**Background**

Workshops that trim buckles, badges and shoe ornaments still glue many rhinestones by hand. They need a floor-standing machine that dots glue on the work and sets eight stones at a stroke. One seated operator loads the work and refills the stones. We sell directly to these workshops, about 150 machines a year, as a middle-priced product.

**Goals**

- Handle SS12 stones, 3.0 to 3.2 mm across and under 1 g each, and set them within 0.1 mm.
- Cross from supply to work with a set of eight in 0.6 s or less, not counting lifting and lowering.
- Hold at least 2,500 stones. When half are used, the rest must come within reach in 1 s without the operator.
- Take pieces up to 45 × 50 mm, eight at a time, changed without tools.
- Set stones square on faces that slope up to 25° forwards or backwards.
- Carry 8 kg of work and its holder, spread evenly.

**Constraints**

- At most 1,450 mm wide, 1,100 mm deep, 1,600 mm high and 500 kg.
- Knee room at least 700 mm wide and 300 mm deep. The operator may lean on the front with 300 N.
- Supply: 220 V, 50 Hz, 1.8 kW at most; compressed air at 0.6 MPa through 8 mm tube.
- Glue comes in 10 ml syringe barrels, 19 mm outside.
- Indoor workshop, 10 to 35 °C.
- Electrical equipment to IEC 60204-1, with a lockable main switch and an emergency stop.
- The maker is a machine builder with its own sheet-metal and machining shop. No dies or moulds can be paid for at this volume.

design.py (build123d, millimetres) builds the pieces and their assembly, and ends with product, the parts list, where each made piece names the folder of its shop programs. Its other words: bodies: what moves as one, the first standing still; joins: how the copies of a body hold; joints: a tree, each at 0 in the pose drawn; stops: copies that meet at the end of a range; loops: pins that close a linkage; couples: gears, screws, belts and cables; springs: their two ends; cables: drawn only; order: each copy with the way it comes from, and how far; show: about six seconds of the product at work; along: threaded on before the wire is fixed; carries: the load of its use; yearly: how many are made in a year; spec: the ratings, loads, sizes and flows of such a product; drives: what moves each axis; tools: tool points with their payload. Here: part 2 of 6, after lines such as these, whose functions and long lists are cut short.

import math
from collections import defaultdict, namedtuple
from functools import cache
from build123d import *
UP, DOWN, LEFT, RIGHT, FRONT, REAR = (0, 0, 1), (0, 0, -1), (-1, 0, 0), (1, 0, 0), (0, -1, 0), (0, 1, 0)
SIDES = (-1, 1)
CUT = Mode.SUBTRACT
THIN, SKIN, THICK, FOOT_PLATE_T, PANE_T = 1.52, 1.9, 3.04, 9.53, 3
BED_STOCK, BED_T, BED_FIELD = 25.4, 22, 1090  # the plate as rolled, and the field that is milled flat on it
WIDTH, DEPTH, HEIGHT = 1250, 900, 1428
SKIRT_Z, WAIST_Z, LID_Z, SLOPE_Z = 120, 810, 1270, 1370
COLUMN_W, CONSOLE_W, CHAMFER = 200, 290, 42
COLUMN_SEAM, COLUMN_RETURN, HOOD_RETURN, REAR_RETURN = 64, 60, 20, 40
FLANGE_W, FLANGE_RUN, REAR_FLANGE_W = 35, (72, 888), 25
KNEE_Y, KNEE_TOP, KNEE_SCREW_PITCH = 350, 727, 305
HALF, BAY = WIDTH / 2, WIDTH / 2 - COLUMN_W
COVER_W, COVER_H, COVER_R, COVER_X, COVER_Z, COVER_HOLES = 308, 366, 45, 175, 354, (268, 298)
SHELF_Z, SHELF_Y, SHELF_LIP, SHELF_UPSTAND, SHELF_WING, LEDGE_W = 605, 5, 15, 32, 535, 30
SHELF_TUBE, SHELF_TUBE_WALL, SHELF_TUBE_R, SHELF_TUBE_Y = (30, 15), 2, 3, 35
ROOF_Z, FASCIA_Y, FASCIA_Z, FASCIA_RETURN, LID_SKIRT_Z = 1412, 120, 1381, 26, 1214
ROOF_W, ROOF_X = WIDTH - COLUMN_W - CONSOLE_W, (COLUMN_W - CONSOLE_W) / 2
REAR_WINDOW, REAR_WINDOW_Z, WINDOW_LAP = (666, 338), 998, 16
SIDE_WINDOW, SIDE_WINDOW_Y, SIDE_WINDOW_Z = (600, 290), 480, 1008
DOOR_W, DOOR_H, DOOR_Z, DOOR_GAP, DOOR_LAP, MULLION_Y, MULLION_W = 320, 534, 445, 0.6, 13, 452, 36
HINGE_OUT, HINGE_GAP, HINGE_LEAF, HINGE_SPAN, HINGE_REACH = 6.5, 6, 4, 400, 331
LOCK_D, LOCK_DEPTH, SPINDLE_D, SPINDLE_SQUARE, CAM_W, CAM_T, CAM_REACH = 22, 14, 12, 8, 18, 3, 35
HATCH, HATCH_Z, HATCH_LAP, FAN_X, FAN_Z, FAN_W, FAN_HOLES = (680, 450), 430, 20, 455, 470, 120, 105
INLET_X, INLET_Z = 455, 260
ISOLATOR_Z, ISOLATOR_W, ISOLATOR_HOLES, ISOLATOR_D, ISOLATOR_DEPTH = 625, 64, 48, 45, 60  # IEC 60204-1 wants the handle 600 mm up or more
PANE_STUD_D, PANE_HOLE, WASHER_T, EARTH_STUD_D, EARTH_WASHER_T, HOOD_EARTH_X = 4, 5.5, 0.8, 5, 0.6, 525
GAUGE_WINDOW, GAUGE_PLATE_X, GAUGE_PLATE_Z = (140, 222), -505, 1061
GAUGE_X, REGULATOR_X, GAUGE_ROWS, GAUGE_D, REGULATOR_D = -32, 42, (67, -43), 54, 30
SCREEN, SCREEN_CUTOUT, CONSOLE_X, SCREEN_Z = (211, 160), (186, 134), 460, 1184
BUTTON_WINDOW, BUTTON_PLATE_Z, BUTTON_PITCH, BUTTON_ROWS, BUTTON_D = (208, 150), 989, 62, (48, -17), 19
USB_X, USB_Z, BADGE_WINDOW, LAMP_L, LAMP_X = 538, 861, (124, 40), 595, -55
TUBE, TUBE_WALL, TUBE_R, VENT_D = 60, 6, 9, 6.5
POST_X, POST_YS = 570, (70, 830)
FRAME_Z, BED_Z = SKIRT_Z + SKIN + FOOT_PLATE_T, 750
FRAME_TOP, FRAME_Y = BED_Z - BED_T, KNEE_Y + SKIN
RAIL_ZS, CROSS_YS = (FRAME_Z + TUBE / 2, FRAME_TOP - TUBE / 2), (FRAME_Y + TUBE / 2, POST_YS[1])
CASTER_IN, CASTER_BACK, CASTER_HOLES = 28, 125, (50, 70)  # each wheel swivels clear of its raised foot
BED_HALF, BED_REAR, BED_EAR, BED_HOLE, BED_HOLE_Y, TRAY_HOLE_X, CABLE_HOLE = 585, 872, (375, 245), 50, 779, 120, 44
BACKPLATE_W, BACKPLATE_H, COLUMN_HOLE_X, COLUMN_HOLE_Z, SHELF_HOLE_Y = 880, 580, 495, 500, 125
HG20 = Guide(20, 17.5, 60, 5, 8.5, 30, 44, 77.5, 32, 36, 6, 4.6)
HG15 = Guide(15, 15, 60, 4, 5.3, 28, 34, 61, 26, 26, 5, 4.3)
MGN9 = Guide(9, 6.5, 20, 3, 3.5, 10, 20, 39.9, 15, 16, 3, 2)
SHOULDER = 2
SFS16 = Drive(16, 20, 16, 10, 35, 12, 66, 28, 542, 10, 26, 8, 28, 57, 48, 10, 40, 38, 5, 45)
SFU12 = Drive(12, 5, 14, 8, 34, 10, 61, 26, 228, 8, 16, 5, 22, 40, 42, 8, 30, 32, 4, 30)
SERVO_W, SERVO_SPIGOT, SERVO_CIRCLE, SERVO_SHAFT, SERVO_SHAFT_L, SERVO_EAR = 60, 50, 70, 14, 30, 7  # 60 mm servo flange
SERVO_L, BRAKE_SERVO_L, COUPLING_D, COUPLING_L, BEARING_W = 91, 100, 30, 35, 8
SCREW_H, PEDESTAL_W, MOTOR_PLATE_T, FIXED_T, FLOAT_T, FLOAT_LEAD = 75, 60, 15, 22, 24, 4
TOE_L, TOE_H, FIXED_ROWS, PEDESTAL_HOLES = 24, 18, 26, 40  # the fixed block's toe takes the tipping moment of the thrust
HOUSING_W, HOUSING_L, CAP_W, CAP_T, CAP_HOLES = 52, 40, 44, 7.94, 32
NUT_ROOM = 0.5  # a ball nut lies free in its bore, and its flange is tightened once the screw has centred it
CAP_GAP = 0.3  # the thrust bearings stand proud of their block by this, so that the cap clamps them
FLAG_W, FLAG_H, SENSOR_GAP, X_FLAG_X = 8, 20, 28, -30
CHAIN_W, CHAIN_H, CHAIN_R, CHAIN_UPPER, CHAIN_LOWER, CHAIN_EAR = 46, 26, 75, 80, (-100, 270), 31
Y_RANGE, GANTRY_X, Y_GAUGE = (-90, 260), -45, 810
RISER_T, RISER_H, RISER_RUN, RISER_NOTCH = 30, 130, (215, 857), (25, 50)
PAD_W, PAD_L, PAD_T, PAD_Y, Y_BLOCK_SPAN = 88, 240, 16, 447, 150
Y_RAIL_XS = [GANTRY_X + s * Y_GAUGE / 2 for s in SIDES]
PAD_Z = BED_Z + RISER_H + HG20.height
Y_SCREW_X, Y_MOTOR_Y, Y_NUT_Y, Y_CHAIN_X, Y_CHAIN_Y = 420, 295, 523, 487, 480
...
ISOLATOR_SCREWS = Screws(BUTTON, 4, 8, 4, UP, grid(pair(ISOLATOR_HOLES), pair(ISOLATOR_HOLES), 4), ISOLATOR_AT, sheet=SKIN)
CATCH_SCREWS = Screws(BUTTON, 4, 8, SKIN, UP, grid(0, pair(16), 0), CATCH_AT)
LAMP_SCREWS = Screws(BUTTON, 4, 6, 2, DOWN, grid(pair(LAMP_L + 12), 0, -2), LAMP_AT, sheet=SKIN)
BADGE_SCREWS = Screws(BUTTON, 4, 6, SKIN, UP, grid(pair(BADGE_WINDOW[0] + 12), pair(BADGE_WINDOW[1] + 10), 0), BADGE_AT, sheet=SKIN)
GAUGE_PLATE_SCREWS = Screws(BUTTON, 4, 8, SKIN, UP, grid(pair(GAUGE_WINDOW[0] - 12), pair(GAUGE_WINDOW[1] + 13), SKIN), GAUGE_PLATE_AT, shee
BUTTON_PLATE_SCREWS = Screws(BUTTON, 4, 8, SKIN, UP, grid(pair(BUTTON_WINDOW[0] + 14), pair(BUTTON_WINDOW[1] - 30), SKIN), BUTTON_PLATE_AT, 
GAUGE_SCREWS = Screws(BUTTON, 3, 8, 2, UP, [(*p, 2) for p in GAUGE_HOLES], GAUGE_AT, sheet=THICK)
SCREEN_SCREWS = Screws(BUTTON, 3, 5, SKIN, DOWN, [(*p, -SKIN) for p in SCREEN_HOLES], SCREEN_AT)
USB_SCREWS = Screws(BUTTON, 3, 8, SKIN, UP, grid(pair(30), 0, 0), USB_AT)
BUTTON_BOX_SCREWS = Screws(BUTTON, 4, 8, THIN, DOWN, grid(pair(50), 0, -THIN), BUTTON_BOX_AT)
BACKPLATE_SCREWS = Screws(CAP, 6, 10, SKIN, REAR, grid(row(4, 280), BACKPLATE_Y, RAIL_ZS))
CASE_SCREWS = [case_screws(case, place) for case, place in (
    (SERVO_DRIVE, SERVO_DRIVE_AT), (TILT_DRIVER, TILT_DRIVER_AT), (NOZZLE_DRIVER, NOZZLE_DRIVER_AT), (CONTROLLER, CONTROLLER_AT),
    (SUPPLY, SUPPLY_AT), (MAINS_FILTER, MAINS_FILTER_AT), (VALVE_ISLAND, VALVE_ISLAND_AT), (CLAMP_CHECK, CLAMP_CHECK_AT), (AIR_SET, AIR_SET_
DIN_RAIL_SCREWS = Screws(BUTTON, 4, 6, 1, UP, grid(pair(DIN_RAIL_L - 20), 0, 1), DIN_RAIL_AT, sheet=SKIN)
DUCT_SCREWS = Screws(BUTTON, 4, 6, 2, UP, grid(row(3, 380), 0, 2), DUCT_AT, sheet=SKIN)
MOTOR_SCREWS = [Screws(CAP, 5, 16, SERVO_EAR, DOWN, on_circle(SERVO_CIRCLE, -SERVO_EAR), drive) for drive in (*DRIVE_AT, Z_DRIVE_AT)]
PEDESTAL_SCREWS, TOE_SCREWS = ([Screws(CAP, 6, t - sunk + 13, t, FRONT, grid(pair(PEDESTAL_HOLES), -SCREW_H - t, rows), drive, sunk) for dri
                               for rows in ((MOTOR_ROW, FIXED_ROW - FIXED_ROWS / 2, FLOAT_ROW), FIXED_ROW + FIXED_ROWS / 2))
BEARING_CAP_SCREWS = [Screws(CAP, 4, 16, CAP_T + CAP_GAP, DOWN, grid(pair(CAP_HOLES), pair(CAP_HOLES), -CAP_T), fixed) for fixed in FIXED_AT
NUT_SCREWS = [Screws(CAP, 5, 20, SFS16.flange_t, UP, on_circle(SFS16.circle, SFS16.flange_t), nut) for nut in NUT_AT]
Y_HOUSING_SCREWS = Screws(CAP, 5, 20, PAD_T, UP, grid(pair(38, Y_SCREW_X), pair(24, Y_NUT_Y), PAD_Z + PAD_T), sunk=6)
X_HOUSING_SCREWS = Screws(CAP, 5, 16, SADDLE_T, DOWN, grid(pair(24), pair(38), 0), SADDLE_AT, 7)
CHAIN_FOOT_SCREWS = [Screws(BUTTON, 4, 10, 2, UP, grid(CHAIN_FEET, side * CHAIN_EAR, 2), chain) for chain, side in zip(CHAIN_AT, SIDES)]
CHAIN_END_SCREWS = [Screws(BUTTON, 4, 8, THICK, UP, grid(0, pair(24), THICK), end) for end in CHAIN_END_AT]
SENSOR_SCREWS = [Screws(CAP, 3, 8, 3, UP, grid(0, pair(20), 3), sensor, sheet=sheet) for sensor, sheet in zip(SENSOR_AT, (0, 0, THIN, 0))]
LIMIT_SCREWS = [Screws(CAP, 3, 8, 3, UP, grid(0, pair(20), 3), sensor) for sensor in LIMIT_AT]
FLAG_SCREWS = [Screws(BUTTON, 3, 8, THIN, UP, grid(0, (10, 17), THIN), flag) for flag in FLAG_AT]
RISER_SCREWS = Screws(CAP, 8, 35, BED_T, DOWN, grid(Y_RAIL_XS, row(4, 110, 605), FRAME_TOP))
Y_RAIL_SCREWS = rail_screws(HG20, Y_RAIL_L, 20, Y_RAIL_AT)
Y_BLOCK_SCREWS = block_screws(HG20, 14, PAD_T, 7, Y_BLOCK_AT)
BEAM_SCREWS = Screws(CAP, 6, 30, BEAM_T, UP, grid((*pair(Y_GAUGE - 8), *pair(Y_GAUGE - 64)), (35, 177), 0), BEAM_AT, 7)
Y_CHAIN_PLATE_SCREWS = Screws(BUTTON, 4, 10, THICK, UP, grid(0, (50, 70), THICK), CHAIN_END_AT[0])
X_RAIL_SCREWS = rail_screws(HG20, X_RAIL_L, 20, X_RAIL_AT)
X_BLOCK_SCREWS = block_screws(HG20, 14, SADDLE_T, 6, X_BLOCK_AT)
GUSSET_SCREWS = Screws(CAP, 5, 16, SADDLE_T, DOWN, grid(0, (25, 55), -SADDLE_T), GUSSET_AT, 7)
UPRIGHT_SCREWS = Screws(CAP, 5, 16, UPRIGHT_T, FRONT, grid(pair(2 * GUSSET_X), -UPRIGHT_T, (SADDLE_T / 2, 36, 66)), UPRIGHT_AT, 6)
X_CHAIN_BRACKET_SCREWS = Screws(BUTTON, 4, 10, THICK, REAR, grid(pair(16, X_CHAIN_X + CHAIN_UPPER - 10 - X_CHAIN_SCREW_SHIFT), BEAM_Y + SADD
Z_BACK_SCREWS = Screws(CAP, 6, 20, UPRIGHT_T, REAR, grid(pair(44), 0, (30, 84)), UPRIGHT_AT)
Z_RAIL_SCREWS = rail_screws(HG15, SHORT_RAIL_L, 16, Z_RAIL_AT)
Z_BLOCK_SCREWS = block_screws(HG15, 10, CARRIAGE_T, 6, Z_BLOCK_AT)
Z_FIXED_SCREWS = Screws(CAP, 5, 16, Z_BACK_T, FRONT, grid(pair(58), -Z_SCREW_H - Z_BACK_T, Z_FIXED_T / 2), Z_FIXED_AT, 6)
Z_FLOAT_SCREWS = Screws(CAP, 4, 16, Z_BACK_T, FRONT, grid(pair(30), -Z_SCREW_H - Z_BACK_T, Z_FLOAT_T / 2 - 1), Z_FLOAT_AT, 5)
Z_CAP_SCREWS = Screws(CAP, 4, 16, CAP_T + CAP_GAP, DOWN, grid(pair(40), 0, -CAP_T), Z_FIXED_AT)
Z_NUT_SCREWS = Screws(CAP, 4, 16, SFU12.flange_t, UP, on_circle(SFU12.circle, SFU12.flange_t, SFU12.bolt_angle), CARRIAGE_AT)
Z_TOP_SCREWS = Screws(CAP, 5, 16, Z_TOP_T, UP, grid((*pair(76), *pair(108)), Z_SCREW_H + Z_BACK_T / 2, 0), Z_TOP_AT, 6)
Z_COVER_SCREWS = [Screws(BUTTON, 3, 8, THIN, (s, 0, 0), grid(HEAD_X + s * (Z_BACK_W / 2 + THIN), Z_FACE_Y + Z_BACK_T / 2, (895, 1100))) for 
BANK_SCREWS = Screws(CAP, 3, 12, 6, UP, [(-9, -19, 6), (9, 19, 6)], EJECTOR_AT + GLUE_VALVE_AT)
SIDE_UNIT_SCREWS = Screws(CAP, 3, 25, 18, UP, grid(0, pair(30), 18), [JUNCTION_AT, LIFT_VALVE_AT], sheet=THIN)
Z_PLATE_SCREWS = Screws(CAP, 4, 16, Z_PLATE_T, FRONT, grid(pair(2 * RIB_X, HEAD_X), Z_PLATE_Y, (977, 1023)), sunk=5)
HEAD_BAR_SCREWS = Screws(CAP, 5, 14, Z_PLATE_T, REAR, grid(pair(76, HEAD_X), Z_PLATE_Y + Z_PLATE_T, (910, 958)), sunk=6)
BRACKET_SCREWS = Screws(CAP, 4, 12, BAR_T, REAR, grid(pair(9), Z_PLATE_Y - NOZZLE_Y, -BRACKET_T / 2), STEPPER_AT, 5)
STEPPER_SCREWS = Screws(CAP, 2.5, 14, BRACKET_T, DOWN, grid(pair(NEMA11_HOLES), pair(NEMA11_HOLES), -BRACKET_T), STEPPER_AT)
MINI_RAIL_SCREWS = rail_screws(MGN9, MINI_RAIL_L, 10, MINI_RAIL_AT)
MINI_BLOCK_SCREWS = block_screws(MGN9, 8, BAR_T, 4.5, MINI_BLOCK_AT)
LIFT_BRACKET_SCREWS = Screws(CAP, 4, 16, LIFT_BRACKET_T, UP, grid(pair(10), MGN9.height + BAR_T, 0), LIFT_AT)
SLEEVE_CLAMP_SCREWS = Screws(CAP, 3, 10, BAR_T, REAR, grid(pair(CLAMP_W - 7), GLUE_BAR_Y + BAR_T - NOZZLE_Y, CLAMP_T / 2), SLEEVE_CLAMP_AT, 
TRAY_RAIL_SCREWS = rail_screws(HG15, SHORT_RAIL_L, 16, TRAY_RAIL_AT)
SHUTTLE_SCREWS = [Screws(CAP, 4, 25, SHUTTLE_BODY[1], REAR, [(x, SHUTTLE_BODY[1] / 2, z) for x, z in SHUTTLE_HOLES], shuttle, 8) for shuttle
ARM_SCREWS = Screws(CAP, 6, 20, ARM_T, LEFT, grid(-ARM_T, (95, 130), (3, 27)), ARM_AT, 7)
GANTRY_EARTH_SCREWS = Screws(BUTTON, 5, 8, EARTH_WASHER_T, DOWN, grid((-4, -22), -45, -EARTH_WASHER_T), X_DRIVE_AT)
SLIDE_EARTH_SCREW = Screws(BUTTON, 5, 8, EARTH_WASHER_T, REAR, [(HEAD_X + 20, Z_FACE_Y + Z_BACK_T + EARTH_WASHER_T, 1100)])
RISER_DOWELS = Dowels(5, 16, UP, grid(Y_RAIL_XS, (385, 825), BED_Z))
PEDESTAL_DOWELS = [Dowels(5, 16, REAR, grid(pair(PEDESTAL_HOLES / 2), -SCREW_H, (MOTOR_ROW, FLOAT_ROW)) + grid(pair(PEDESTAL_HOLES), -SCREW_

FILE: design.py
HOUSING_DOWELS = [Dowels(5, 16, UP, grid(pair(38, Y_SCREW_X), Y_NUT_Y, PAD_Z)), Dowels(5, 16, DOWN, grid(0, pair(38), SADDLE_T), SADDLE_AT)]
BEAM_DOWELS = Dowels(5, 16, DOWN, grid(Y_GAUGE / 2 - 32, (15, 157), -BEAM_T), BEAM_AT)
UPRIGHT_DOWELS = Dowels(5, 16, FRONT, grid(pair(X_BLOCK_SPAN), 0, SADDLE_T / 2), UPRIGHT_AT)
Z_BACK_DOWELS = Dowels(5, 16, REAR, grid(pair(110), -UPRIGHT_T, 57), UPRIGHT_AT)
Z_FIXED_DOWELS = Dowels(3, 10, REAR, grid(pair(40), -Z_SCREW_H, Z_FIXED_T / 2), Z_FIXED_AT)
Z_FLOAT_DOWELS = Dowels(3, 10, REAR, grid(pair(16), -Z_SCREW_H, Z_FLOAT_T / 2 - 1), Z_FLOAT_AT)
Z_TOP_DOWELS = Dowels(3, 10, UP, grid(pair(92), Z_SCREW_H + Z_BACK_T / 2, -Z_TOP_T), Z_TOP_AT)
Z_PLATE_DOWELS = Dowels(4, 12, REAR, [(HEAD_X + s * RIB_X, Z_PLATE_Y + Z_PLATE_T, z) for s, z in zip(SIDES, (988, 1012))])
HEAD_BAR_DOWELS = Dowels(5, 16, REAR, grid(pair(76, HEAD_X), Z_PLATE_Y, 934), deep=BAR_T)
BRACKET_DOWELS = Dowels(3, 10, FRONT, grid(pair(22), HEAD_BAR_Y - NOZZLE_Y, -BRACKET_T / 2), STEPPER_AT)

# Pins behind the fixture and at its ends lead it onto the locating pins; a fifth stands in its clipped corner
FENCE_X, FENCE_Y = (size / 2 + FENCE_GAP + 2.5 for size in FIXTURE[:2])
FENCE_PINS = Dowels(5, 18, UP, [*grid(pair(FENCE_SPAN), FENCE_Y, 0), *grid(pair(2 * FENCE_X), 0, 0), (3 - FIXTURE[0] / 2, 3 - FIXTURE[1] / 2, 0)], FIXTURE_AT, TABLE[2])


# ---------------------------------------------------------------- Features

def extent(size):
    """From and to: a single size lies about zero."""
    return tuple(sorted(size)) if isinstance(size, tuple) else pair(size)


def outline(points, radius=0):
    with BuildSketch() as sketch:
        with BuildLine():
            Polyline(*points, close=True)
        make_face()
        if radius:
            fillet(sketch.vertices(), radius)
    return sketch.sketch


def oblongs(width, height, radius=0, centres=((0, 0),)):
    with BuildSketch() as sketch:
        with Locations(*centres):
            if radius == 0:
                Rectangle(width, height)
            elif 2 * radius == min(width, height):
                SlotOverall(max(width, height), 2 * radius, rotation=90 * (height > width))
            else:
                RectangleRounded(width, height, radius)
    return sketch.sketch


def circles(diameter, centres=((0, 0),)):
    with BuildSketch() as sketch:
        with Locations(*[centre[:2] for centre in centres]):
            Circle(diameter / 2)
    return sketch.sketch


def hexagon(across_flats):
    with BuildSketch() as sketch:
        RegularPolygon(across_flats / 2, 6, major_radius=False)
    return sketch.sketch


def clipped_square(width, corner):
    with BuildSketch() as sketch:
        Rectangle(width, width)
        chamfer(sketch.vertices(), corner)
    return sketch.sketch


def prism(axis, sketch, along, mode=Mode.ADD, at=HERE):
    """Extrudes a sketch along x (drawn in y, z), y (drawn in x, z) or z (drawn in x, y)."""
    plane, way = {"x": (Plane.YZ, RIGHT), "y": (Plane.XZ, REAR), "z": (Plane.XY, UP)}[axis]
    start, end = extent(along)
    extrude(at * Pos(Vector(way) * start) * plane.location * sketch, end - start, dir=(at * Pos(way)).position - at.position, mode=mode)


def block(x, y, z, mode=Mode.ADD):
    runs = [extent(size) for size in (x, y, z)]
    with Locations(tuple(sum(run) / 2 for run in runs)):
        Box(*[end - start for start, end in runs], mode=mode)


def turned(profile, mode=Mode.ADD):
    """Revolves a profile of (diameter, z) about z."""
    revolve(Plane.XZ * outline([(d / 2, z) for d, z in profile]), Axis.Z, mode=mode)


def seat(diameter, start, end, at=HERE, lead=0.4):
    """A bore along z with a lead-in chamfer at its start."""
    into = math.copysign(lead, end - start)
    profile = outline([(0, start), (diameter / 2 + lead, start), (diameter / 2, start + into), (diameter / 2, end), (0, end)])
    revolve(at * (Plane.XZ * profile), Axis(at), mode=CUT)


def bent_section(points, t):
    """The section of a bent sheet; the points run along one face, with the metal on their left."""
    line = [Vector(p) for p in points]
    ways = [(b - a).normalized() for a, b in zip(line, line[1:])]
    lefts = [Vector(-way.Y, way.X) for way in ways]
    other = [p + (a + b) * (t / (1 + a.dot(b))) for p, a, b in zip(line, lefts[:1] + lefts, lefts + lefts[-1:])]
    with BuildSketch() as sketch:
        add(outline(line + other[::-1]))
        for k in range(1, len(line) - 1):
            outer, inner = (line[k], other[k]) if ways[k - 1].cross(ways[k]).Z > 0 else (other[k], line[k])
            fillet(sketch.vertices().sort_by_distance(inner)[0], t)
            fillet(sketch.vertices().sort_by_distance(outer)[0], 2 * t)
    return sketch.sketch


def fold(axis, points, along, t=SKIN):
    prism(axis, bent_section(points, t), along)


def flange(axis, points, along, t=SKIN):
    """A flange on part of a wall's edge, with a relief at each end; the middle point is the bend's outer corner."""
    start, end = extent(along)
    prism(axis, oblongs(6 * t, 6 * t, centres=[points[1]]), (start - 3, end + 3), CUT)
    fold(axis, points, along, t)


def bores(places, diameter, top, bottom):
    with Locations(*[place * Pos(0, 0, (top + bottom) / 2) for place in places]):
        Cylinder(diameter / 2, top - bottom, mode=CUT)


def tap(places, d, depth, wall=math.inf):
    """Tapped holes down from each place; they go through the wall where no sound floor would be left."""
    drilled = depth + math.ceil(2.5 * METRIC[d].pitch)
    if drilled + d / 4 + 1 > wall:
        bores(places, d, 0, -wall)
    else:
        bores(places, d, 0, -depth)
        bores(places, TAP_DRILL[d], 0, -drilled)


def clearance_holes(at, *patterns):
    """Holes and counterbores for screws that pass through the piece that stands at that place."""
    for screws in patterns:
        seats = [at.inverse() * place for place in screws.seats]
        bores(seats, METRIC[screws.d].clear, 0, -screws.grip)
        if screws.sunk:
            bores(seats, METRIC[screws.d].counterbore, screws.sunk, 0)


def tapped_holes(at, *patterns, wall=math.inf):
    """Threads for screws that end in the piece that stands at that place."""
    for screws in patterns:
        mouths = [at.inverse() * place * Pos(0, 0, -screws.grip) for place in screws.seats]
        tap(mouths, screws.d, math.ceil(screws.length - screws.grip + 1.5 * METRIC[screws.d].pitch), wall)


def ream(places, d, depth, wall):
    """Reamed holes down from each place, drilled a little deeper; they go through the wall where no sound floor would be left."""
    if depth + 4 > wall:
        bores(places, d, 0, -wall)
    else:
        bores(places, d, 0, -depth)
        bores(places, round(d) - 0.2, 0, -depth - 1)


def press_holes(at, *patterns, wall=math.inf):
    """Seats for the dowels that are pressed into the piece that stands at that place."""
    for pins in patterns:
        ream([at.inverse() * place for place in pins.seats], PRESS_SEAT[pins.d], pins.deep, wall)


def slip_holes(at, *patterns, wall=math.inf):
    """Holes by which the piece that stands at that place slips over its neighbour's dowels."""
    for pins in patterns:
        ream([at.inverse() * place * Rot(180, 0, 0) for place in pins.seats], pins.d + SLIP, pins.length - pins.deep + 1, wall)


def slip_slot(place, other, pins):
    """A slot that holds the dowel at one place across, and leaves it free toward the other of its pair."""
    mouth, width = Plane(place.position, x_dir=other.position - place.position, z_dir=place.z_axis.direction).location, pins.d + SLIP
    prism("z", oblongs(pins.d + SLOT_ROOM, width, width / 2), (0, pins.length - pins.deep + 1), CUT, mouth)


def slip_hole_and_slot(at, pins):
    """The piece that stands at that place slips over the pattern's last pair of dowels: a hole locates it, and a slot squares it and lets it grow."""
    first, second = (at.inverse() * place for place in pins.seats[-2:])
    ream([first * Rot(180, 0, 0)], pins.d + SLIP, pins.length - pins.deep + 1, math.inf)
    slip_slot(second, first, pins)


def clinch_holes(at, *patterns):
    """Holes for the clinch nuts of screws that end in the sheet that stands at that place."""
    for screws in patterns:
        bores([at.inverse() * place for place in screws.nuts.values()], CLINCH[screws.d].hole, 0, -screws.sheet)


def stud_holes(at, places, d):
    bores([at.inverse() * place for place in places], d, 0, -SKIN)


def hole_and_slot(dowels, thickness):
    prism("z", circles(DOWEL_HOLE, dowels[:1]), (0, thickness), CUT)
    prism("z", oblongs(DOWEL_SLOT, DOWEL_HOLE, DOWEL_HOLE / 2, dowels[1:]), (0, thickness), CUT)


# ---------------------------------------------------------------- Frame: MIG-welded square tube

def tube(axis, along):
    prism(axis, oblongs(TUBE, TUBE, TUBE_R), along)
    prism(axis, oblongs(TUBE - 2 * TUBE_WALL, TUBE - 2 * TUBE_WALL, TUBE_R - TUBE_WALL), along, CUT)


def make_corner_post():
    with BuildPart() as post:
        tube("z", (0, WAIST_Z - SKIN - FRAME_Z))
    return post.part


def make_middle_post():
    with BuildPart() as post:
        tube("z", RAIL_ZS[1] - RAIL_ZS[0] - TUBE)
        prism("y", circles(VENT_D), (0, TUBE), CUT)
    return post.part


def make_side_rail():
    with BuildPart() as rail:
        tube("y", POST_YS[1] - POST_YS[0] - TUBE)
        prism("z", circles(VENT_D, [(0, 100)]), (0, -TUBE), CUT)
    return rail.part


def cross_rail(at):
    with BuildPart() as rail:
        tube("x", 2 * POST_X - TUBE)
        prism("y", circles(VENT_D, [(POST_X - 90, 0)]), (0, TUBE), CUT)
        tapped_holes(at, BED_SCREWS, BACKPLATE_SCREWS, *KNEE_SCREWS, wall=TUBE_WALL)
        bores([at.inverse() * head for head in PEDESTAL_SCREWS[0].seats + TOE_SCREWS[0].seats], METRIC[6].counterbore, TUBE, 0)  # the Y bearing blocks are unscrewed through these
    return rail.part


def make_front_sill():
    return cross_rail(FRONT_RAIL_AT[0])


def make_front_bearer():
    return cross_rail(FRONT_RAIL_AT[1])


def make_rear_sill():
    return cross_rail(REAR_RAIL_AT[0])


def make_rear_bearer():
    return cross_rail(REAR_RAIL_AT[1])


def make_shelf_bearer():
    width, height = SHELF_TUBE
    with BuildPart() as bearer:
        prism("x", oblongs(width, height, SHELF_TUBE_R), 2 * BAY)
        prism("x", oblongs(width - 2 * SHELF_TUBE_WALL, height - 2 * SHELF_TUBE_WALL, SHELF_TUBE_R - SHELF_TUBE_WALL), 2 * BAY, CUT)
        prism("z", circles(VENT_D, [(BAY - 40, 0)]), (0, -height), CUT)
    return bearer.part


def make_foot_plate():
    with BuildPart() as plate:
        prism("z", outline([(-40, -34), (70, -34), (70, CASTER_BACK + 50), (-40, CASTER_BACK + 50)], 10), FOOT_PLATE_T)
        prism("z", circles(26), FOOT_PLATE_T, CUT)
        tapped_holes(FOOT_PLATE_AT[0], CASTER_SCREWS, wall=FOOT_PLATE_T)
    return plate.part


def make_floor_pan():
    wide, narrow, step, length = POST_X - 15, POST_X - 72, POST_YS[1] - CASTER_BACK - 52 - FRAME_Y, POST_YS[1] + 20 - FRAME_Y
    with BuildPart() as pan:
        half = [(wide, 10), (wide, step), (narrow, step), (narrow, length)]
        prism("z", outline(half + [(-x, y) for x, y in half[::-1]], 3), (0, -SKIN))
    return pan.part


def make_column_back():
    with BuildPart() as back:
        block((BAY + SKIN - COLUMN_HOLE_X, POST_X - TUBE / 2 - COLUMN_HOLE_X), SKIN, (RAIL_ZS[0] + TUBE / 2 - COLUMN_HOLE_Z, RAIL_ZS[1] - TUBE / 2 - COLUMN_HOLE_Z))
        prism("y", circles(CABLE_HOLE), SKIN, CUT)
    return back.part


def make_bed():
    """Risers, rails and bearing blocks all stand on its one milled field; the holes in the margins hold it on the machine."""
    ear_x, ear_y = BED_EAR[0], BED_EAR[1] - FRAME_Y
    notch_x, notch_y, rear = POST_X - TUBE / 2 - 2, POST_YS[1] - TUBE / 2 - 4 - FRAME_Y, BED_REAR - FRAME_Y
    with BuildPart() as bed:
        prism("z", outline([(-BED_HALF, 0), (ear_x, 0), (ear_x, ear_y), (BED_HALF, ear_y), (BED_HALF, notch_y), (notch_x, notch_y), (notch_x, rear),
                            (-notch_x, rear), (-notch_x, notch_y), (-BED_HALF, notch_y)], 6), (-BED_T, BED_STOCK - BED_T))
        block(BED_FIELD, (ear_y, rear), (0, BED_STOCK), CUT)
        prism("z", circles(METRIC[6].clear, BED_CLAMP_HOLES), 2 * BED_STOCK, CUT)
        bores([BED_AT.inverse() * hole for hole in BED_HOLE_AT], BED_HOLE, 0, -BED_T)
        clearance_holes(BED_AT, BED_SCREWS, RISER_SCREWS, PEDESTAL_SCREWS[0], TOE_SCREWS[0])
        tapped_holes(BED_AT, TRAY_RAIL_SCREWS, *SHUTTLE_SCREWS, CHAIN_FOOT_SCREWS[0], SENSOR_SCREWS[0], LIMIT_SCREWS[0])
        press_holes(BED_AT, RISER_DOWELS, PEDESTAL_DOWELS[0])
    return bed.part


# ---------------------------------------------------------------- Cabinet. Side pieces have their origin at the cabinet's front outer corner.

FRONT_CORNER = [(-CHAMFER, 0), (0, CHAMFER)]
REAR_CORNER = [(0, DEPTH), (-REAR_RETURN, DEPTH)]


def foot_flange():
    flange("y", [(-FLANGE_W, 0), (0, 0), (0, 10)], FLANGE_RUN)


def head_flange(height):
    flange("y", [(0, height - 10), (0, height), (-FLANGE_W, height)], FLANGE_RUN)


def hand(side):
    """Turns the right-hand piece built so far into the left-hand one."""
    if side < 0:
        mirror(about=Plane.YZ, mode=Mode.REPLACE)


def window(at, place, size, radius=4):
    """An opening through the sheet of the piece at `at`, about that place."""
    prism("z", oblongs(*size, radius), 4 * SKIN, CUT, at.inverse() * place)


def lower_column(side):
    height, ledge = WAIST_Z - SKIRT_Z, SHELF_Z - THIN - SKIRT_Z
    with BuildPart() as column:
        fold("z", [(-COLUMN_W, FRAME_Y), (-COLUMN_W, 0), *FRONT_CORNER, (0, COLUMN_SEAM)], (0, height))
        block((-COLUMN_W, SKIN - COLUMN_W), (COLUMN_RETURN, FRAME_Y), (ledge, height), CUT)
        flange("y", [(LEDGE_W - COLUMN_W, ledge), (-COLUMN_W, ledge), (-COLUMN_W, ledge - 10)], (COLUMN_RETURN + 3, FRAME_Y))
        hand(side)
        clinch_holes(CORNER_AT[SKIRT_Z][side > 0], SHELF_SCREWS)
    return column.part


def make_left_column():
    return lower_column(-1)


def make_right_column():
    return lower_column(1)


def lower_side(side):
    at, height, opening = CORNER_AT[SKIRT_Z][side > 0], WAIST_Z - SKIRT_Z, DOOR_W - 2 * DOOR_LAP
    with BuildPart() as wall:
        fold("z", [(0, COLUMN_SEAM), *REAR_CORNER], (0, height))
        foot_flange()
        head_flange(height)
        prism("x", oblongs(opening, DOOR_H - 2 * DOOR_LAP, 8, grid(pair(opening + MULLION_W, MULLION_Y), DOOR_Z - SKIRT_Z)), (0, -SKIN), CUT)
        hand(side)
        clinch_holes(at, *HINGE_SCREWS, HOOD_SCREWS)
        stud_holes(at, EARTH_STUD_AT, EARTH_STUD_D)
        clearance_holes(at, CATCH_SCREWS)
    return wall.part


def make_left_side():
    return lower_side(-1)


def make_right_side():
    return lower_side(1)


def make_lower_rear():
    height, width = WAIST_Z - SKIRT_Z, WIDTH - 2 * REAR_RETURN
    with BuildPart() as wall:
        fold("x", [(-REAR_FLANGE_W, 0), (0, 0), (0, height), (-REAR_FLANGE_W, height)], width)
        window(LOWER_REAR_AT, HATCH_AT, HATCH, 10)
        prism("y", oblongs(90, 6, 3, grid(pair(2 * FAN_X), row(9, 11, FAN_Z - SKIRT_Z))), (0, -SKIN), CUT)
        prism("y", circles(16.4, grid(pair(2 * INLET_X), INLET_Z - SKIRT_Z)), (0, -SKIN), CUT)
        stud_holes(LOWER_REAR_AT, [ISOLATOR_AT], ISOLATOR_D + 1)
        clinch_holes(LOWER_REAR_AT, HATCH_SCREWS, ISOLATOR_SCREWS)
        clearance_holes(LOWER_REAR_AT, FAN_SCREWS)
    return wall.part


def make_rear_hatch():  # its slots let the cooling air in
    with BuildPart() as hatch:
        prism("z", oblongs(HATCH[0] + 2 * HATCH_LAP, HATCH[1] + 2 * HATCH_LAP, 10), (0, SKIN))
        prism("z", oblongs(90, 6, 3, grid(row(5, 115), row(5, 14, -150))), (0, SKIN), CUT)
        clearance_holes(HATCH_AT, HATCH_SCREWS)
    return hatch.part


def make_door():
    with BuildPart() as door:
        prism("x", oblongs(DOOR_W, DOOR_H, 6, [(HINGE_GAP + DOOR_W / 2, 0)]), (-HINGE_LEAF, -HINGE_LEAF - SKIN))
        clinch_holes(DOOR_AT[0], DOOR_SCREWS[0])
        stud_holes(DOOR_AT[0], EARTH_STUD_AT, EARTH_STUD_D)
        stud_holes(DOOR_AT[0], LOCK_AT[:1], LOCK_D + 0.5)
        clearance_holes(DOOR_AT[0], LOCK_SCREWS[0])
    return door.part


def make_knee_panel():
    with BuildPart() as panel:
        block(2 * BAY - 1, (0, SKIN), (0, KNEE_TOP - SKIRT_Z))
        for cover in COVER_AT:
            window(KNEE_AT, cover, (COVER_W - 64, COVER_H - 50), 20)
        clinch_holes(KNEE_AT, COVER_SCREWS)
        clearance_holes(KNEE_AT, *KNEE_SCREWS)
    return panel.part


def make_knee_cover():
    with BuildPart() as cover:
        prism("z", oblongs(COVER_W, COVER_H, COVER_R), (0, SKIN))
        clearance_holes(COVER_AT[0], COVER_SCREWS)
    return cover.part


def make_shelf():
    with BuildPart() as shelf:
        fold("x", [(KNEE_Y - THIN - 0.5, SHELF_UPSTAND), (KNEE_Y - THIN - 0.5, 0), (SHELF_Y, 0), (SHELF_Y, -SHELF_LIP)], 2 * BAY - 1, THIN)
        block(2 * SHELF_WING, (COLUMN_RETURN + 3, KNEE_Y - 12), (0, -THIN))
        prism("z", circles(CABLE_HOLE, grid(pair(2 * COLUMN_HOLE_X), SHELF_HOLE_Y)), (0, -THIN), CUT)  # cable ways
        clearance_holes(SHELF_AT, SHELF_SCREWS, BUTTON_BOX_SCREWS)
    return shelf.part

def hood_side(side, width):
    at, height = CORNER_AT[WAIST_Z][side > 0], LID_Z - WAIST_Z
    fold("z", [(-width, HOOD_RETURN), (-width, 0), *FRONT_CORNER, *REAR_CORNER], (0, height))
    foot_flange()
    head_flange(height)
    hand(side)
    window(at, SIDE_PANE_AT[side > 0], SIDE_WINDOW, 10)
    clearance_holes(at, HOOD_SCREWS, LID_SCREWS)
    stud_holes(at, PANE_STUD_AT, PANE_STUD_D)
    return at


def make_gauge_column():
    with BuildPart() as column:
        at = hood_side(-1, COLUMN_W)
        window(at, GAUGE_PLATE_AT, GAUGE_WINDOW)
        clearance_holes(at, GAUGE_PLATE_SCREWS)
    return column.part


def make_control_column():
    with BuildPart() as column:
        at = hood_side(1, CONSOLE_W)
        window(at, SCREEN_AT, SCREEN_CUTOUT, 1)
        window(at, BUTTON_PLATE_AT, BUTTON_WINDOW)
        window(at, USB_AT, (15, 8), 1)
        clearance_holes(at, BUTTON_PLATE_SCREWS, SCREEN_SCREWS, USB_SCREWS)
    return column.part


def make_hood_rear():
    with BuildPart() as wall:
        block(WIDTH - 2 * REAR_RETURN, (0, -SKIN), (0, LID_Z - WAIST_Z))
        window(HOOD_REAR_AT, REAR_PANE_AT, REAR_WINDOW)
        stud_holes(HOOD_REAR_AT, PANE_STUD_AT, PANE_STUD_D)
        stud_holes(HOOD_REAR_AT, EARTH_STUD_AT[1:2], EARTH_STUD_D)
    return wall.part


def pane(size, at):
    """The wide holes leave the acrylic room to expand."""
    with BuildPart() as sheet:
        prism("z", oblongs(size[0] + 2 * WINDOW_LAP, size[1] + 2 * WINDOW_LAP, 3), (0, PANE_T))
        bores([at.inverse() * stud for stud in PANE_STUD_AT], PANE_HOLE, PANE_T, 0)
    return sheet.part


def make_rear_pane():
    return pane(REAR_WINDOW, REAR_PANE_AT)


def make_side_pane():
    return pane(SIDE_WINDOW, SIDE_PANE_AT[0])


def make_window_frame():
    with BuildPart() as frame:
        prism("z", oblongs(REAR_WINDOW[0] + 2 * WINDOW_LAP, REAR_WINDOW[1] + 2 * WINDOW_LAP, 3), (PANE_T, PANE_T + SKIN))
        prism("z", oblongs(*REAR_WINDOW, 2), (PANE_T, PANE_T + SKIN), CUT)
        bores([REAR_PANE_AT.inverse() * stud for stud in PANE_STUD_AT], METRIC[PANE_STUD_D].clear, PANE_T + SKIN, PANE_T)
    return frame.part


# The caps' mitres are drawn as open corners; the TIG weld that fills them is ground flush
CAP_H, CAP_FRONT, MITRE = HEIGHT - LID_Z, SLOPE_Z - LID_Z, 0.85
SLOPE = CAP_H - CAP_FRONT


def cap_top(side, width):
    edge, hip = -CHAMFER - MITRE, CHAMFER * math.sqrt(2)
    with BuildPart() as cap:
        fold("x", [(DEPTH - SKIN, CAP_H), (SLOPE, CAP_H), (0, CAP_FRONT), (0, 0)], (-width, -SKIN))
        block((edge, 0), (0, 2 * SKIN), (0, CAP_FRONT), CUT)
        prism("z", outline([(edge, -3), (edge, 2), (-SKIN, hip + 1), (0, hip + 1), (0, -3)]), 4 * SKIN, CUT, SLOPE_AT)
        hand(side)
        if side > 0:
            window(CORNER_AT[LID_Z][1], BADGE_AT, BADGE_WINDOW, 2)
            clearance_holes(CORNER_AT[LID_Z][1], BADGE_SCREWS)
    return cap.part


def make_left_cap():
    return cap_top(-1, COLUMN_W)


def make_right_cap():
    return cap_top(1, CONSOLE_W)


def cap_side(side):
    facet, hip, knee = Pos(-CHAMFER, 0, 0) * Rot(0, 0, 45), CHAMFER * math.sqrt(2), CAP_FRONT + CHAMFER - 3
    with BuildPart() as wall:
        fold("z", [*FRONT_CORNER, *REAR_CORNER], (0, CAP_H))
        prism("y", outline([(-1, 0), (MITRE, 0), (MITRE, CAP_FRONT - 1), (hip - 2, knee), (hip - 2, CAP_H), (-1, CAP_H)]), 3 * SKIN, CUT, facet)
        prism("x", outline([(CHAMFER - 4, knee), (CHAMFER + 2, knee), (CHAMFER + 2, knee + 5), (SLOPE, CAP_H), (CHAMFER - 4, CAP_H)]), (0, -4 * SKIN), CUT)
        foot_flange()
        hand(side)
        clinch_holes(CORNER_AT[LID_Z][side > 0], LID_SCREWS)
    return wall.part


def make_left_cap_side():
    return cap_side(-1)


def make_right_cap_side():
    return cap_side(1)


def make_cap_cheek():
    top, eave, rear, inset = CAP_H - SKIN, FASCIA_Z - LID_Z, DEPTH - 2 * SKIN, SKIN * math.tan(math.radians(22.5))
    hem, fascia = ROOF_Z - LID_Z - 8, FASCIA_Y + FASCIA_RETURN
    with BuildPart() as cheek:
        prism("x", outline([(SKIN, 0), (HOOD_RETURN, 0), (HOOD_RETURN, eave - 18), (HOOD_RETURN + 18, eave), (fascia, eave), (fascia, hem), (rear, hem), (rear, top),
                            (SLOPE + inset, top), (SKIN, CAP_FRONT - inset)], 2), SKIN)
    return cheek.part


def make_roof():
    with BuildPart() as roof:
        fold("x", [(DEPTH - 2 * SKIN - FASCIA_Y, 0), (0, 0), (0, FASCIA_Z - ROOF_Z), (FASCIA_RETURN, FASCIA_Z - ROOF_Z)], ROOF_W)
        clinch_holes(ROOF_AT, LAMP_SCREWS)
    return roof.part


def make_lid_rear():
    """Its skirt drops inside the hood and locates the lid."""
    skirt, wide, top, (left, right) = HALF - REAR_RETURN - 1, HALF - 25, CAP_H - SKIN, pair(ROOF_W, ROOF_X)
    with BuildPart() as wall:
        prism("y", outline([(-skirt, LID_SKIRT_Z - LID_Z), (skirt, LID_SKIRT_Z - LID_Z), (skirt, 4), (wide, 4), (wide, top), (right, top), (right, ROOF_Z - LID_Z),
                            (left, ROOF_Z - LID_Z), (left, top), (-wide, top), (-wide, 4), (-skirt, 4)]), (0, -SKIN))
        stud_holes(LID_REAR_AT, EARTH_STUD_AT[2:3], EARTH_STUD_D)
    return wall.part


def make_badge_plate():
    with BuildPart() as plate:
        prism("z", oblongs(BADGE_WINDOW[0] + 26, BADGE_WINDOW[1] + 24, 3), (-SKIN, -2 * SKIN))
        clinch_holes(BADGE_AT, BADGE_SCREWS)
    return plate.part


def make_gauge_plate():
    with BuildPart() as plate:
        prism("z", oblongs(GAUGE_WINDOW[0] + 8, GAUGE_WINDOW[1] + 28, 3), (0, -THICK))
        prism("z", circles(GAUGE_D + 0.5, grid(GAUGE_X, GAUGE_ROWS)), (0, -THICK), CUT)
        prism("z", circles(REGULATOR_D + 0.5, grid(REGULATOR_X, GAUGE_ROWS)), (0, -THICK), CUT)
        clinch_holes(GAUGE_PLATE_AT, GAUGE_PLATE_SCREWS, GAUGE_SCREWS)
    return plate.part


def make_button_plate():
    with BuildPart() as plate:
        prism("z", oblongs(BUTTON_WINDOW[0] + 28, BUTTON_WINDOW[1] + 12, 3), (0, -THICK))
        prism("z", circles(BUTTON_D + 0.3, grid(row(3, BUTTON_PITCH), BUTTON_ROWS)), (0, -THICK), CUT)
        clinch_holes(BUTTON_PLATE_AT, BUTTON_PLATE_SCREWS)
    return plate.part


def make_backplate():
    with BuildPart() as plate:
        prism("z", oblongs(BACKPLATE_W, BACKPLATE_H, 5), (0, -SKIN))
        clearance_holes(BACKPLATE_AT, BACKPLATE_SCREWS)
        clinch_holes(BACKPLATE_AT, *CASE_SCREWS, DIN_RAIL_SCREWS, DUCT_SCREWS)
        stud_holes(BACKPLATE_AT, [BOARD_AT * Pos(*p) for p in BOARD_HOLES], CLINCH[3].hole)
        stud_holes(BACKPLATE_AT, [EARTH_AT], EARTH_STUD_D)
    return plate.part


def make_valve_board():  # 32 low-side outputs for the valves
    with BuildPart() as board:
        block(BOARD[0], BOARD[1], (0, BOARD[2]))
        prism("z", circles(3.2, BOARD_HOLES), (0, BOARD[2]), CUT)
    return board.part


# ---------------------------------------------------------------- Ball screw drives of Y and X; z is the screw's axis

def pedestal(width, top, along):
    half = width / 2
    prism("z", outline([(-half, -SCREW_H), (half, -SCREW_H), (half, top - 3), (half - 3, top), (3 - half, top), (-half, top - 3)]), along)


def make_motor_plate():
    with BuildPart() as plate:
        pedestal(SERVO_W + 6, SERVO_W / 2 + 2, (0, MOTOR_PLATE_T))
        seat(SERVO_SPIGOT, 0, MOTOR_PLATE_T)
        tapped_holes(X_DRIVE_AT, MOTOR_SCREWS[1], GANTRY_EARTH_SCREWS, wall=MOTOR_PLATE_T)
        tapped_holes(X_DRIVE_AT, PEDESTAL_SCREWS[1])
        slip_holes(X_DRIVE_AT, PEDESTAL_DOWELS[1])
    return plate.part


def make_fixed_block():
    with BuildPart() as body:
        pedestal(PEDESTAL_W, 24, (CAP_GAP, FIXED_T))
        block(PEDESTAL_W, (-SCREW_H, TOE_H - SCREW_H), (FIXED_T, FIXED_T + TOE_L))
        seat(SFS16.seat, CAP_GAP, 2 * BEARING_W)
        prism("z", circles(SFS16.seat - 4), (0, FIXED_T), CUT)
        tapped_holes(FIXED_AT[1], BEARING_CAP_SCREWS[1], PEDESTAL_SCREWS[1])
        tapped_holes(FIXED_AT[1], TOE_SCREWS[1], wall=TOE_H)
        slip_holes(FIXED_AT[1], PEDESTAL_DOWELS[1])
        tap([FIXED_AT[1].inverse() * X_BUFFER_AT[0]], 6, 12)
    return body.part


def make_float_block():
    """Its dowels stand in cross slots: it is tightened where the screw leads it, and they take the buffer's blow."""
    left, right = (FLOAT_AT[1].inverse() * PEDESTAL_DOWELS[1].seats[k] for k in (1, 3))
    with BuildPart() as body:
        pedestal(PEDESTAL_W, 20, (-FLOAT_LEAD, FLOAT_T - FLOAT_LEAD))
        seat(SFS16.tail_seat, -FLOAT_LEAD, SFS16.tail_w + 1)
        prism("z", circles(SFS16.tail_seat - 4), (0, FLOAT_T), CUT)
        tapped_holes(FLOAT_AT[1], PEDESTAL_SCREWS[1])
        slip_slot(left, right, PEDESTAL_DOWELS[1])
        slip_slot(right, left, PEDESTAL_DOWELS[1])
        tap([FLOAT_AT[1].inverse() * X_BUFFER_AT[1]], 6, 12)
    return body.part


def make_bearing_cap():
    with BuildPart() as cap:
        prism("z", oblongs(CAP_W, CAP_W, 4), (0, -CAP_T))
        prism("z", circles(SFS16.seat - 4), (0, -CAP_T), CUT)
        clearance_holes(FIXED_AT[1], BEARING_CAP_SCREWS[1])
    return cap.part


def nut_housing(axis, heights, *patterns):
    with BuildPart() as housing:
        block(HOUSING_W, heights, (0, -HOUSING_L))
        seat(SFS16.nut + NUT_ROOM, 0, -HOUSING_L)
        tapped_holes(NUT_AT[axis], NUT_SCREWS[axis], *patterns)
        press_holes(NUT_AT[axis], HOUSING_DOWELS[axis])
    return housing.part


def make_y_nut_housing():
    return nut_housing(0, (SENSOR_GAP - SCREW_H, PAD_Z - BED_Z - SCREW_H), Y_HOUSING_SCREWS, FLAG_SCREWS[0])


def make_x_nut_housing():
    return nut_housing(1, (SADDLE_Z + SADDLE_T - BEAM_TOP - SCREW_H, 21), X_HOUSING_SCREWS)


def make_home_flag():
    with BuildPart() as flag:
        fold("x", [(-THIN / 2, FLAG_H), (-THIN / 2, 0), (22, 0)], FLAG_W, THIN)
        clearance_holes(FLAG_AT[0], FLAG_SCREWS[0])
    return flag.part


# ---------------------------------------------------------------- Gantry

def make_riser():
    """Carries a Y rail against a shoulder; the notch in its nose clears the tilt gearbox."""
    length, (notch_y, notch_z), at = RISER_RUN[1] - RISER_RUN[0], RISER_NOTCH, RISER_AT[1]
    with BuildPart() as riser:
        block(RISER_T, (0, length), (0, RISER_H))
        block((HG20.rail_w / 2, RISER_T / 2), (0, length), (RISER_H, RISER_H + SHOULDER))
        prism("x", oblongs(2 * notch_y, 2 * notch_z, 12), RISER_T, CUT)
        prism("x", oblongs(130, 64, 16, grid(row(3, 160, 390), RISER_H / 2 + 2)), RISER_T, CUT)
        tapped_holes(at, RISER_SCREWS, Y_RAIL_SCREWS, ARM_SCREWS)
        slip_hole_and_slot(at, RISER_DOWELS)
    return riser.part


def make_left_pad():
    with BuildPart() as pad:
        prism("z", oblongs(PAD_W, PAD_L, 8), (0, PAD_T))
        clearance_holes(PAD_AT[0], Y_BLOCK_SCREWS)
        tapped_holes(PAD_AT[0], BEAM_SCREWS, wall=PAD_T)
    return pad.part


def make_right_pad():
    """The ledge underneath lies against the blocks of the master rail."""
    x, y, wing_x, wing_y = PAD_W / 2, PAD_L / 2, Y_SCREW_X + 30 - Y_RAIL_XS[1], Y_NUT_Y - 28 - PAD_Y
    with BuildPart() as pad:
        prism("z", outline([(-x, -y), (x, -y), (x, wing_y), (wing_x, wing_y), (wing_x, y), (-x, y)], 8), (0, PAD_T))
        block((HG20.block_w / 2, HG20.block_w / 2 + 8), PAD_L, (0, -SHOULDER))
        slip_holes(PAD_AT[1], BEAM_DOWELS, HOUSING_DOWELS[0])
        clearance_holes(PAD_AT[1], Y_BLOCK_SCREWS, Y_HOUSING_SCREWS)
        tapped_holes(PAD_AT[1], BEAM_SCREWS, Y_CHAIN_PLATE_SCREWS, wall=PAD_T)
    return pad.part


def make_y_chain_plate():
    with BuildPart() as plate:
        prism("z", oblongs(24, 104, 3, [(0, 27)]), (0, THICK))
        clearance_holes(CHAIN_END_AT[0], CHAIN_END_SCREWS[0], Y_CHAIN_PLATE_SCREWS)
    return plate.part


def make_beam():
    with BuildPart() as beam:
        prism("z", oblongs(BEAM_L, BEAM_W, 3, [(0, BEAM_W / 2)]), (0, -BEAM_T))
        # Each rail lies against the front wall of its groove.
        prism("z", oblongs(X_RAIL_L + 20, HG20.rail_w + 1, 7, grid(HEAD_X - GANTRY_X, pair(X_GAUGE, SADDLE_W / 2 + 0.5))), (0, -SHOULDER), CUT)
        clearance_holes(BEAM_AT, BEAM_SCREWS, PEDESTAL_SCREWS[1], TOE_SCREWS[1])
        tapped_holes(BEAM_AT, X_RAIL_SCREWS, CHAIN_FOOT_SCREWS[1], SENSOR_SCREWS[1], LIMIT_SCREWS[1])
        press_holes(BEAM_AT, BEAM_DOWELS, PEDESTAL_DOWELS[1])
    return beam.part


def make_saddle():
    """The ledge underneath lies against the blocks of the front rail."""
    with BuildPart() as saddle:
        block(SADDLE_W, SADDLE_W, (0, SADDLE_T))
        block(SADDLE_W, (-SADDLE_W / 2, -(X_GAUGE + HG20.block_w) / 2), (0, -SHOULDER))
        clearance_holes(SADDLE_AT, X_BLOCK_SCREWS, X_HOUSING_SCREWS, GUSSET_SCREWS)
        tapped_holes(SADDLE_AT, UPRIGHT_SCREWS, X_CHAIN_BRACKET_SCREWS, FLAG_SCREWS[1])
        press_holes(SADDLE_AT, UPRIGHT_DOWELS)
        slip_holes(SADDLE_AT, HOUSING_DOWELS[1])
    return saddle.part


def make_upright():
    with BuildPart() as plate:
        block(UPRIGHT_W, (0, -UPRIGHT_T), (0, UPRIGHT_H))
        clearance_holes(UPRIGHT_AT, UPRIGHT_SCREWS, Z_BACK_SCREWS)
        slip_holes(UPRIGHT_AT, UPRIGHT_DOWELS, Z_BACK_DOWELS, wall=UPRIGHT_T)
    return plate.part


def make_gusset():
    height = UPRIGHT_H - SADDLE_T
    with BuildPart() as gusset:
        prism("x", outline([(0, 0), (GUSSET_L, 0), (GUSSET_L, 20), (20, height), (0, height)]), GUSSET_T)
        tapped_holes(GUSSET_AT[0], GUSSET_SCREWS, UPRIGHT_SCREWS)
    return gusset.part


def make_x_chain_bracket():
    back, foot = BEAM_Y + SADDLE_W - X_CHAIN_Y, SADDLE_Z - 2 - BEAM_TOP - CHAIN_TOP
    with BuildPart() as bracket:
        fold("x", [(CHAIN_W / 2, THICK), (back, THICK), (back, foot)], 32, THICK)
        clearance_holes(CHAIN_END_AT[1], CHAIN_END_SCREWS[1], X_CHAIN_BRACKET_SCREWS)
    return bracket.part


# ---------------------------------------------------------------- Z slide

def make_z_back():
    height, land = Z_MOTOR_Z - Z_TOP_T - Z_BACK_Z, Z_GAUGE + HG15.rail_w
    with BuildPart() as plate:
        block(Z_BACK_W, (-SHOULDER, Z_BACK_T), (0, height))
        block((-land / 2, land / 2 + 1), (0, -SHOULDER), (0, height), CUT)  # the left shoulder is the master rail's datum
        clearance_holes(Z_BACK_AT, Z_FIXED_SCREWS, Z_FLOAT_SCREWS)
        tapped_holes(Z_BACK_AT, Z_RAIL_SCREWS, Z_BACK_SCREWS, SLIDE_EARTH_SCREW, wall=Z_BACK_T)
        tapped_holes(Z_BACK_AT, Z_TOP_SCREWS, *Z_COVER_SCREWS)
        press_holes(Z_BACK_AT, Z_BACK_DOWELS, Z_FIXED_DOWELS, Z_FLOAT_DOWELS, Z_TOP_DOWELS)
    return plate.part


def make_z_top():
    with BuildPart() as plate:
        prism("z", oblongs(Z_BACK_W + 4, Z_TOP_RUN[1] - Z_TOP_RUN[0], 4, [(0, sum(Z_TOP_RUN) / 2)]), (0, -Z_TOP_T))
        seat(SERVO_SPIGOT, 0, -Z_TOP_T)
        prism("z", oblongs(50, 30, 8, [(0, BANK_YS[1])]), (0, -Z_TOP_T), CUT)  # cable way
        clearance_holes(Z_TOP_AT, Z_TOP_SCREWS)
        tapped_holes(Z_TOP_AT, MOTOR_SCREWS[2], BANK_SCREWS, wall=Z_TOP_T)
        slip_holes(Z_TOP_AT, Z_TOP_DOWELS)
    return plate.part


def make_z_fixed_block():
    with BuildPart() as body:
        block(72, (-Z_SCREW_H, 19), (CAP_GAP, Z_FIXED_T))
        seat(SFU12.seat, CAP_GAP, 2 * BEARING_W)
        prism("z", circles(SFU12.seat - 5), (0, 2 * BEARING_W + 1), CUT)
        prism("z", circles(SFU12.d + 1), (0, Z_FIXED_T), CUT)
        tapped_holes(Z_FIXED_AT, Z_FIXED_SCREWS, Z_CAP_SCREWS)
        slip_holes(Z_FIXED_AT, Z_FIXED_DOWELS)
    return body.part


def make_z_bearing_cap():
    with BuildPart() as cap:
        prism("z", oblongs(54, 31, 4), (0, -CAP_T))
        prism("z", circles(SFU12.seat - 5), (0, -CAP_T), CUT)
        clearance_holes(Z_FIXED_AT, Z_CAP_SCREWS)
    return cap.part


def make_z_float_block():
    with BuildPart() as body:
        block(42, (-Z_SCREW_H, 11), (-1, Z_FLOAT_T - 1))
        seat(SFU12.tail_seat, -1, SFU12.tail_w + 1)
        prism("z", circles(SFU12.tail_seat - 3), (0, Z_FLOAT_T), CUT)
        tapped_holes(Z_FLOAT_AT, Z_FLOAT_SCREWS)
        slip_holes(Z_FLOAT_AT, Z_FLOAT_DOWELS)
    return body.part


def make_z_carriage():
    """The boss behind holds the ball nut; two ribs reach through the cover's slots to the head plate."""
    face, boss = CARRIAGE_Y - Z_SCREW_Y, SFU12.flange_t - SFU12.nut_l
    with BuildPart() as carriage:
        block(CARRIAGE_W, (face, face + CARRIAGE_T), (0, -CARRIAGE_H))
        block(44, (face, Z_SCREW_H - 1), (0, boss))
        for x in pair(2 * RIB_X):
            block(pair(RIB_W, x), (face, face - RIB_H), tuple(z - CARRIAGE_Z - CARRIAGE_H for z in RIB_RUN))
        for run in ((0, boss), (-CARRIAGE_H - boss, -CARRIAGE_H)):  # ledges for the blocks of the master rail
            block(((HG15.block_w - Z_GAUGE) / 2, -22), (face, face + CARRIAGE_T + SHOULDER), run)
        seat(SFU12.nut + NUT_ROOM, 0, boss)
        clearance_holes(CARRIAGE_AT, Z_BLOCK_SCREWS)
        tapped_holes(CARRIAGE_AT, Z_NUT_SCREWS, Z_PLATE_SCREWS)
        slip_holes(CARRIAGE_AT, Z_PLATE_DOWELS)
    return carriage.part


def make_z_cover():
    half, depth, height = Z_BACK_W / 2 + THIN, Z_FACE_Y + Z_BACK_T - 1 - Z_COVER_Y, Z_MOTOR_Z - Z_TOP_T - 0.5 - Z_COVER_Z
    low, high = RIB_RUN[0] + Z_RANGE[0] - 3 - Z_COVER_Z, height - 12
    with BuildPart() as cover:
        fold("z", [(-half, depth), (-half, 0), (half, 0), (half, depth)], (0, height), THIN)
        prism("y", oblongs(RIB_W + 2, high - low, 2, grid(pair(2 * RIB_X), (low + high) / 2)), (0, THIN), CUT)
        clearance_holes(Z_COVER_AT, *Z_COVER_SCREWS)
        clinch_holes(Z_COVER_AT, SENSOR_SCREWS[2], SIDE_UNIT_SCREWS)
    return cover.part


def make_z_plate():
    with BuildPart() as plate:
        block(Z_PLATE_W, (0, Z_PLATE_T), (0, Z_PLATE_RUN[1] - Z_PLATE_RUN[0]))
        clearance_holes(Z_PLATE_AT, Z_PLATE_SCREWS, HEAD_BAR_SCREWS)
        tapped_holes(Z_PLATE_AT, FLAG_SCREWS[2])
        press_holes(Z_PLATE_AT, Z_PLATE_DOWELS)
        slip_holes(Z_PLATE_AT, HEAD_BAR_DOWELS)
    return plate.part

# ---------------------------------------------------------------- Head

def make_head_bar():
    """The rebate behind its lower edge clears the parked tray's arms and the tilted fixture."""
    with BuildPart() as bar:
        block(HEAD_BAR_L, (0, BAR_T), (0, HEAD_BAR_H))
        block(HEAD_BAR_L, (BAR_T - HEAD_BAR_REBATE[0], BAR_T), (0, HEAD_BAR_REBATE[1]), CUT)
        prism("y", oblongs(70, 50, 8, grid(pair(HEAD_BAR_L), HEAD_BAR_H)), (0, BAR_T), CUT)
        clearance_holes(HEAD_BAR_AT, BRACKET_SCREWS)
        tapped_holes(HEAD_BAR_AT, HEAD_BAR_SCREWS, MINI_RAIL_SCREWS, wall=BAR_T)
        tapped_holes(HEAD_BAR_AT, LIFT_BRACKET_SCREWS)
        press_holes(HEAD_BAR_AT, HEAD_BAR_DOWELS, BRACKET_DOWELS, wall=BAR_T)
    return bar.part


def make_glue_bar():
    with BuildPart() as bar:
        block(GLUE_BAR_L, (0, BAR_T), (0, GLUE_BAR_H))
        clearance_holes(GLUE_BAR_AT, MINI_BLOCK_SCREWS, SLEEVE_CLAMP_SCREWS)
        tap([Pos(x, BAR_T / 2, GLUE_BAR_H) for x in pair(LIFT_SPAN)], 5, 12)
    return bar.part


def make_lift_bracket():
    """Its round nose leaves room to twist the syringe's adapter on."""
    with BuildPart() as bracket:
        block(LIFT_D, (0, MGN9.height + 1.5 * BAR_T), (0, -LIFT_BRACKET_T))
        prism("z", circles(LIFT_D), (0, -LIFT_BRACKET_T))
        prism("z", circles(10), (0, -LIFT_BRACKET_T), CUT)  # M10 x 1 for the cylinder's nose
        clearance_holes(LIFT_AT[0], LIFT_BRACKET_SCREWS)
    return bracket.part


def make_nozzle_bracket():
    with BuildPart() as bracket:
        block(NEMA11_W + 1, (-NEMA11_W / 2 - 0.5, HEAD_BAR_Y - NOZZLE_Y), (0, -BRACKET_T))
        seat(NEMA11_PILOT, 0, -BRACKET_T)
        clearance_holes(STEPPER_AT[0], STEPPER_SCREWS)
        tapped_holes(STEPPER_AT[0], BRACKET_SCREWS)
        slip_holes(STEPPER_AT[0], BRACKET_DOWELS)
    return bracket.part


HOLDER_PROFILE = [(5, HOLDER_RUN[0]), (8, HOLDER_FLOOR), (8, KEY_PIN_H - 5), (10, KEY_PIN_H - 3), (10, SHAFT_END - 3), (12, SHAFT_END - 1), (12, HOLDER_RUN[1])]
QUILL_PROFILE = [(2.6, 0), (2.6, 3), (QUILL_D - QUILL_PLAY, 4), (QUILL_D - QUILL_PLAY, HOLDER_FLOOR), (QUILL_BODY_D - 0.3, HOLDER_FLOOR), (QUILL_BODY_D - QUILL_PLAY, HOLDER_FLOOR + 0.8),
                 (QUILL_BODY_D - QUILL_PLAY, HOLDER_FLOOR + QUILL_BODY_L), (2.9, HOLDER_FLOOR + QUILL_BODY_L), (2.9, SHAFT_END - FLOAT)]
QUILL_BORE, QUILL_MOUTH = 1.6, 2.1
SLEEVE_PROFILE = [(16, SLEEVE_RUN[0]), (16, SLEEVE_RUN[0] + 8), (SLEEVE_D, SLEEVE_RUN[0] + 16), (SLEEVE_D, CLAMP_H - 2), (SLEEVE_NECK - PLAY, CLAMP_H - 2),
                  (SLEEVE_NECK - PLAY, SLEEVE_RUN[1] - 0.5), (SLEEVE_NECK - PLAY - 1, SLEEVE_RUN[1])]
SLEEVE_BORE, SLEEVE_FLOOR, LUER_D = SYRINGE_D + 0.5, SLEEVE_RUN[0] + 15, 10


def make_nozzle_holder():
    """The end of the stepper's hollow shaft seats on its shoulder; the two bores below guide the quill."""
    with BuildPart() as holder:
        turned([(QUILL_D, HOLDER_RUN[0]), *HOLDER_PROFILE, (QUILL_BODY_D, HOLDER_RUN[1]), (QUILL_BODY_D, HOLDER_FLOOR), (QUILL_D, HOLDER_FLOOR)])
        seat(NEMA11_SHAFT, HOLDER_RUN[1], SHAFT_END, lead=0.3)
        prism("y", circles(3, [(0, HOLDER_SCREW_H)]), (0, -10), CUT)
        prism("x", circles(KEY_PIN_SEAT, [(KEY_PIN_Y, KEY_PIN_H)]), 12, CUT)
    return holder.part


def make_quill():
    """The conical mouth centres a stone; a pin that lies across the whole flat makes the quill turn with its holder."""
    with BuildPart() as quill:
        turned([(QUILL_BORE, (QUILL_MOUTH - QUILL_BORE) / 2), (QUILL_MOUTH, 0), *QUILL_PROFILE, (QUILL_BORE, SHAFT_END - FLOAT)])
        block(QUILL_BODY_D, (QUILL_FLAT, QUILL_BODY_D), (HOLDER_FLOOR, HOLDER_FLOOR + QUILL_BODY_L), CUT)
    return quill.part
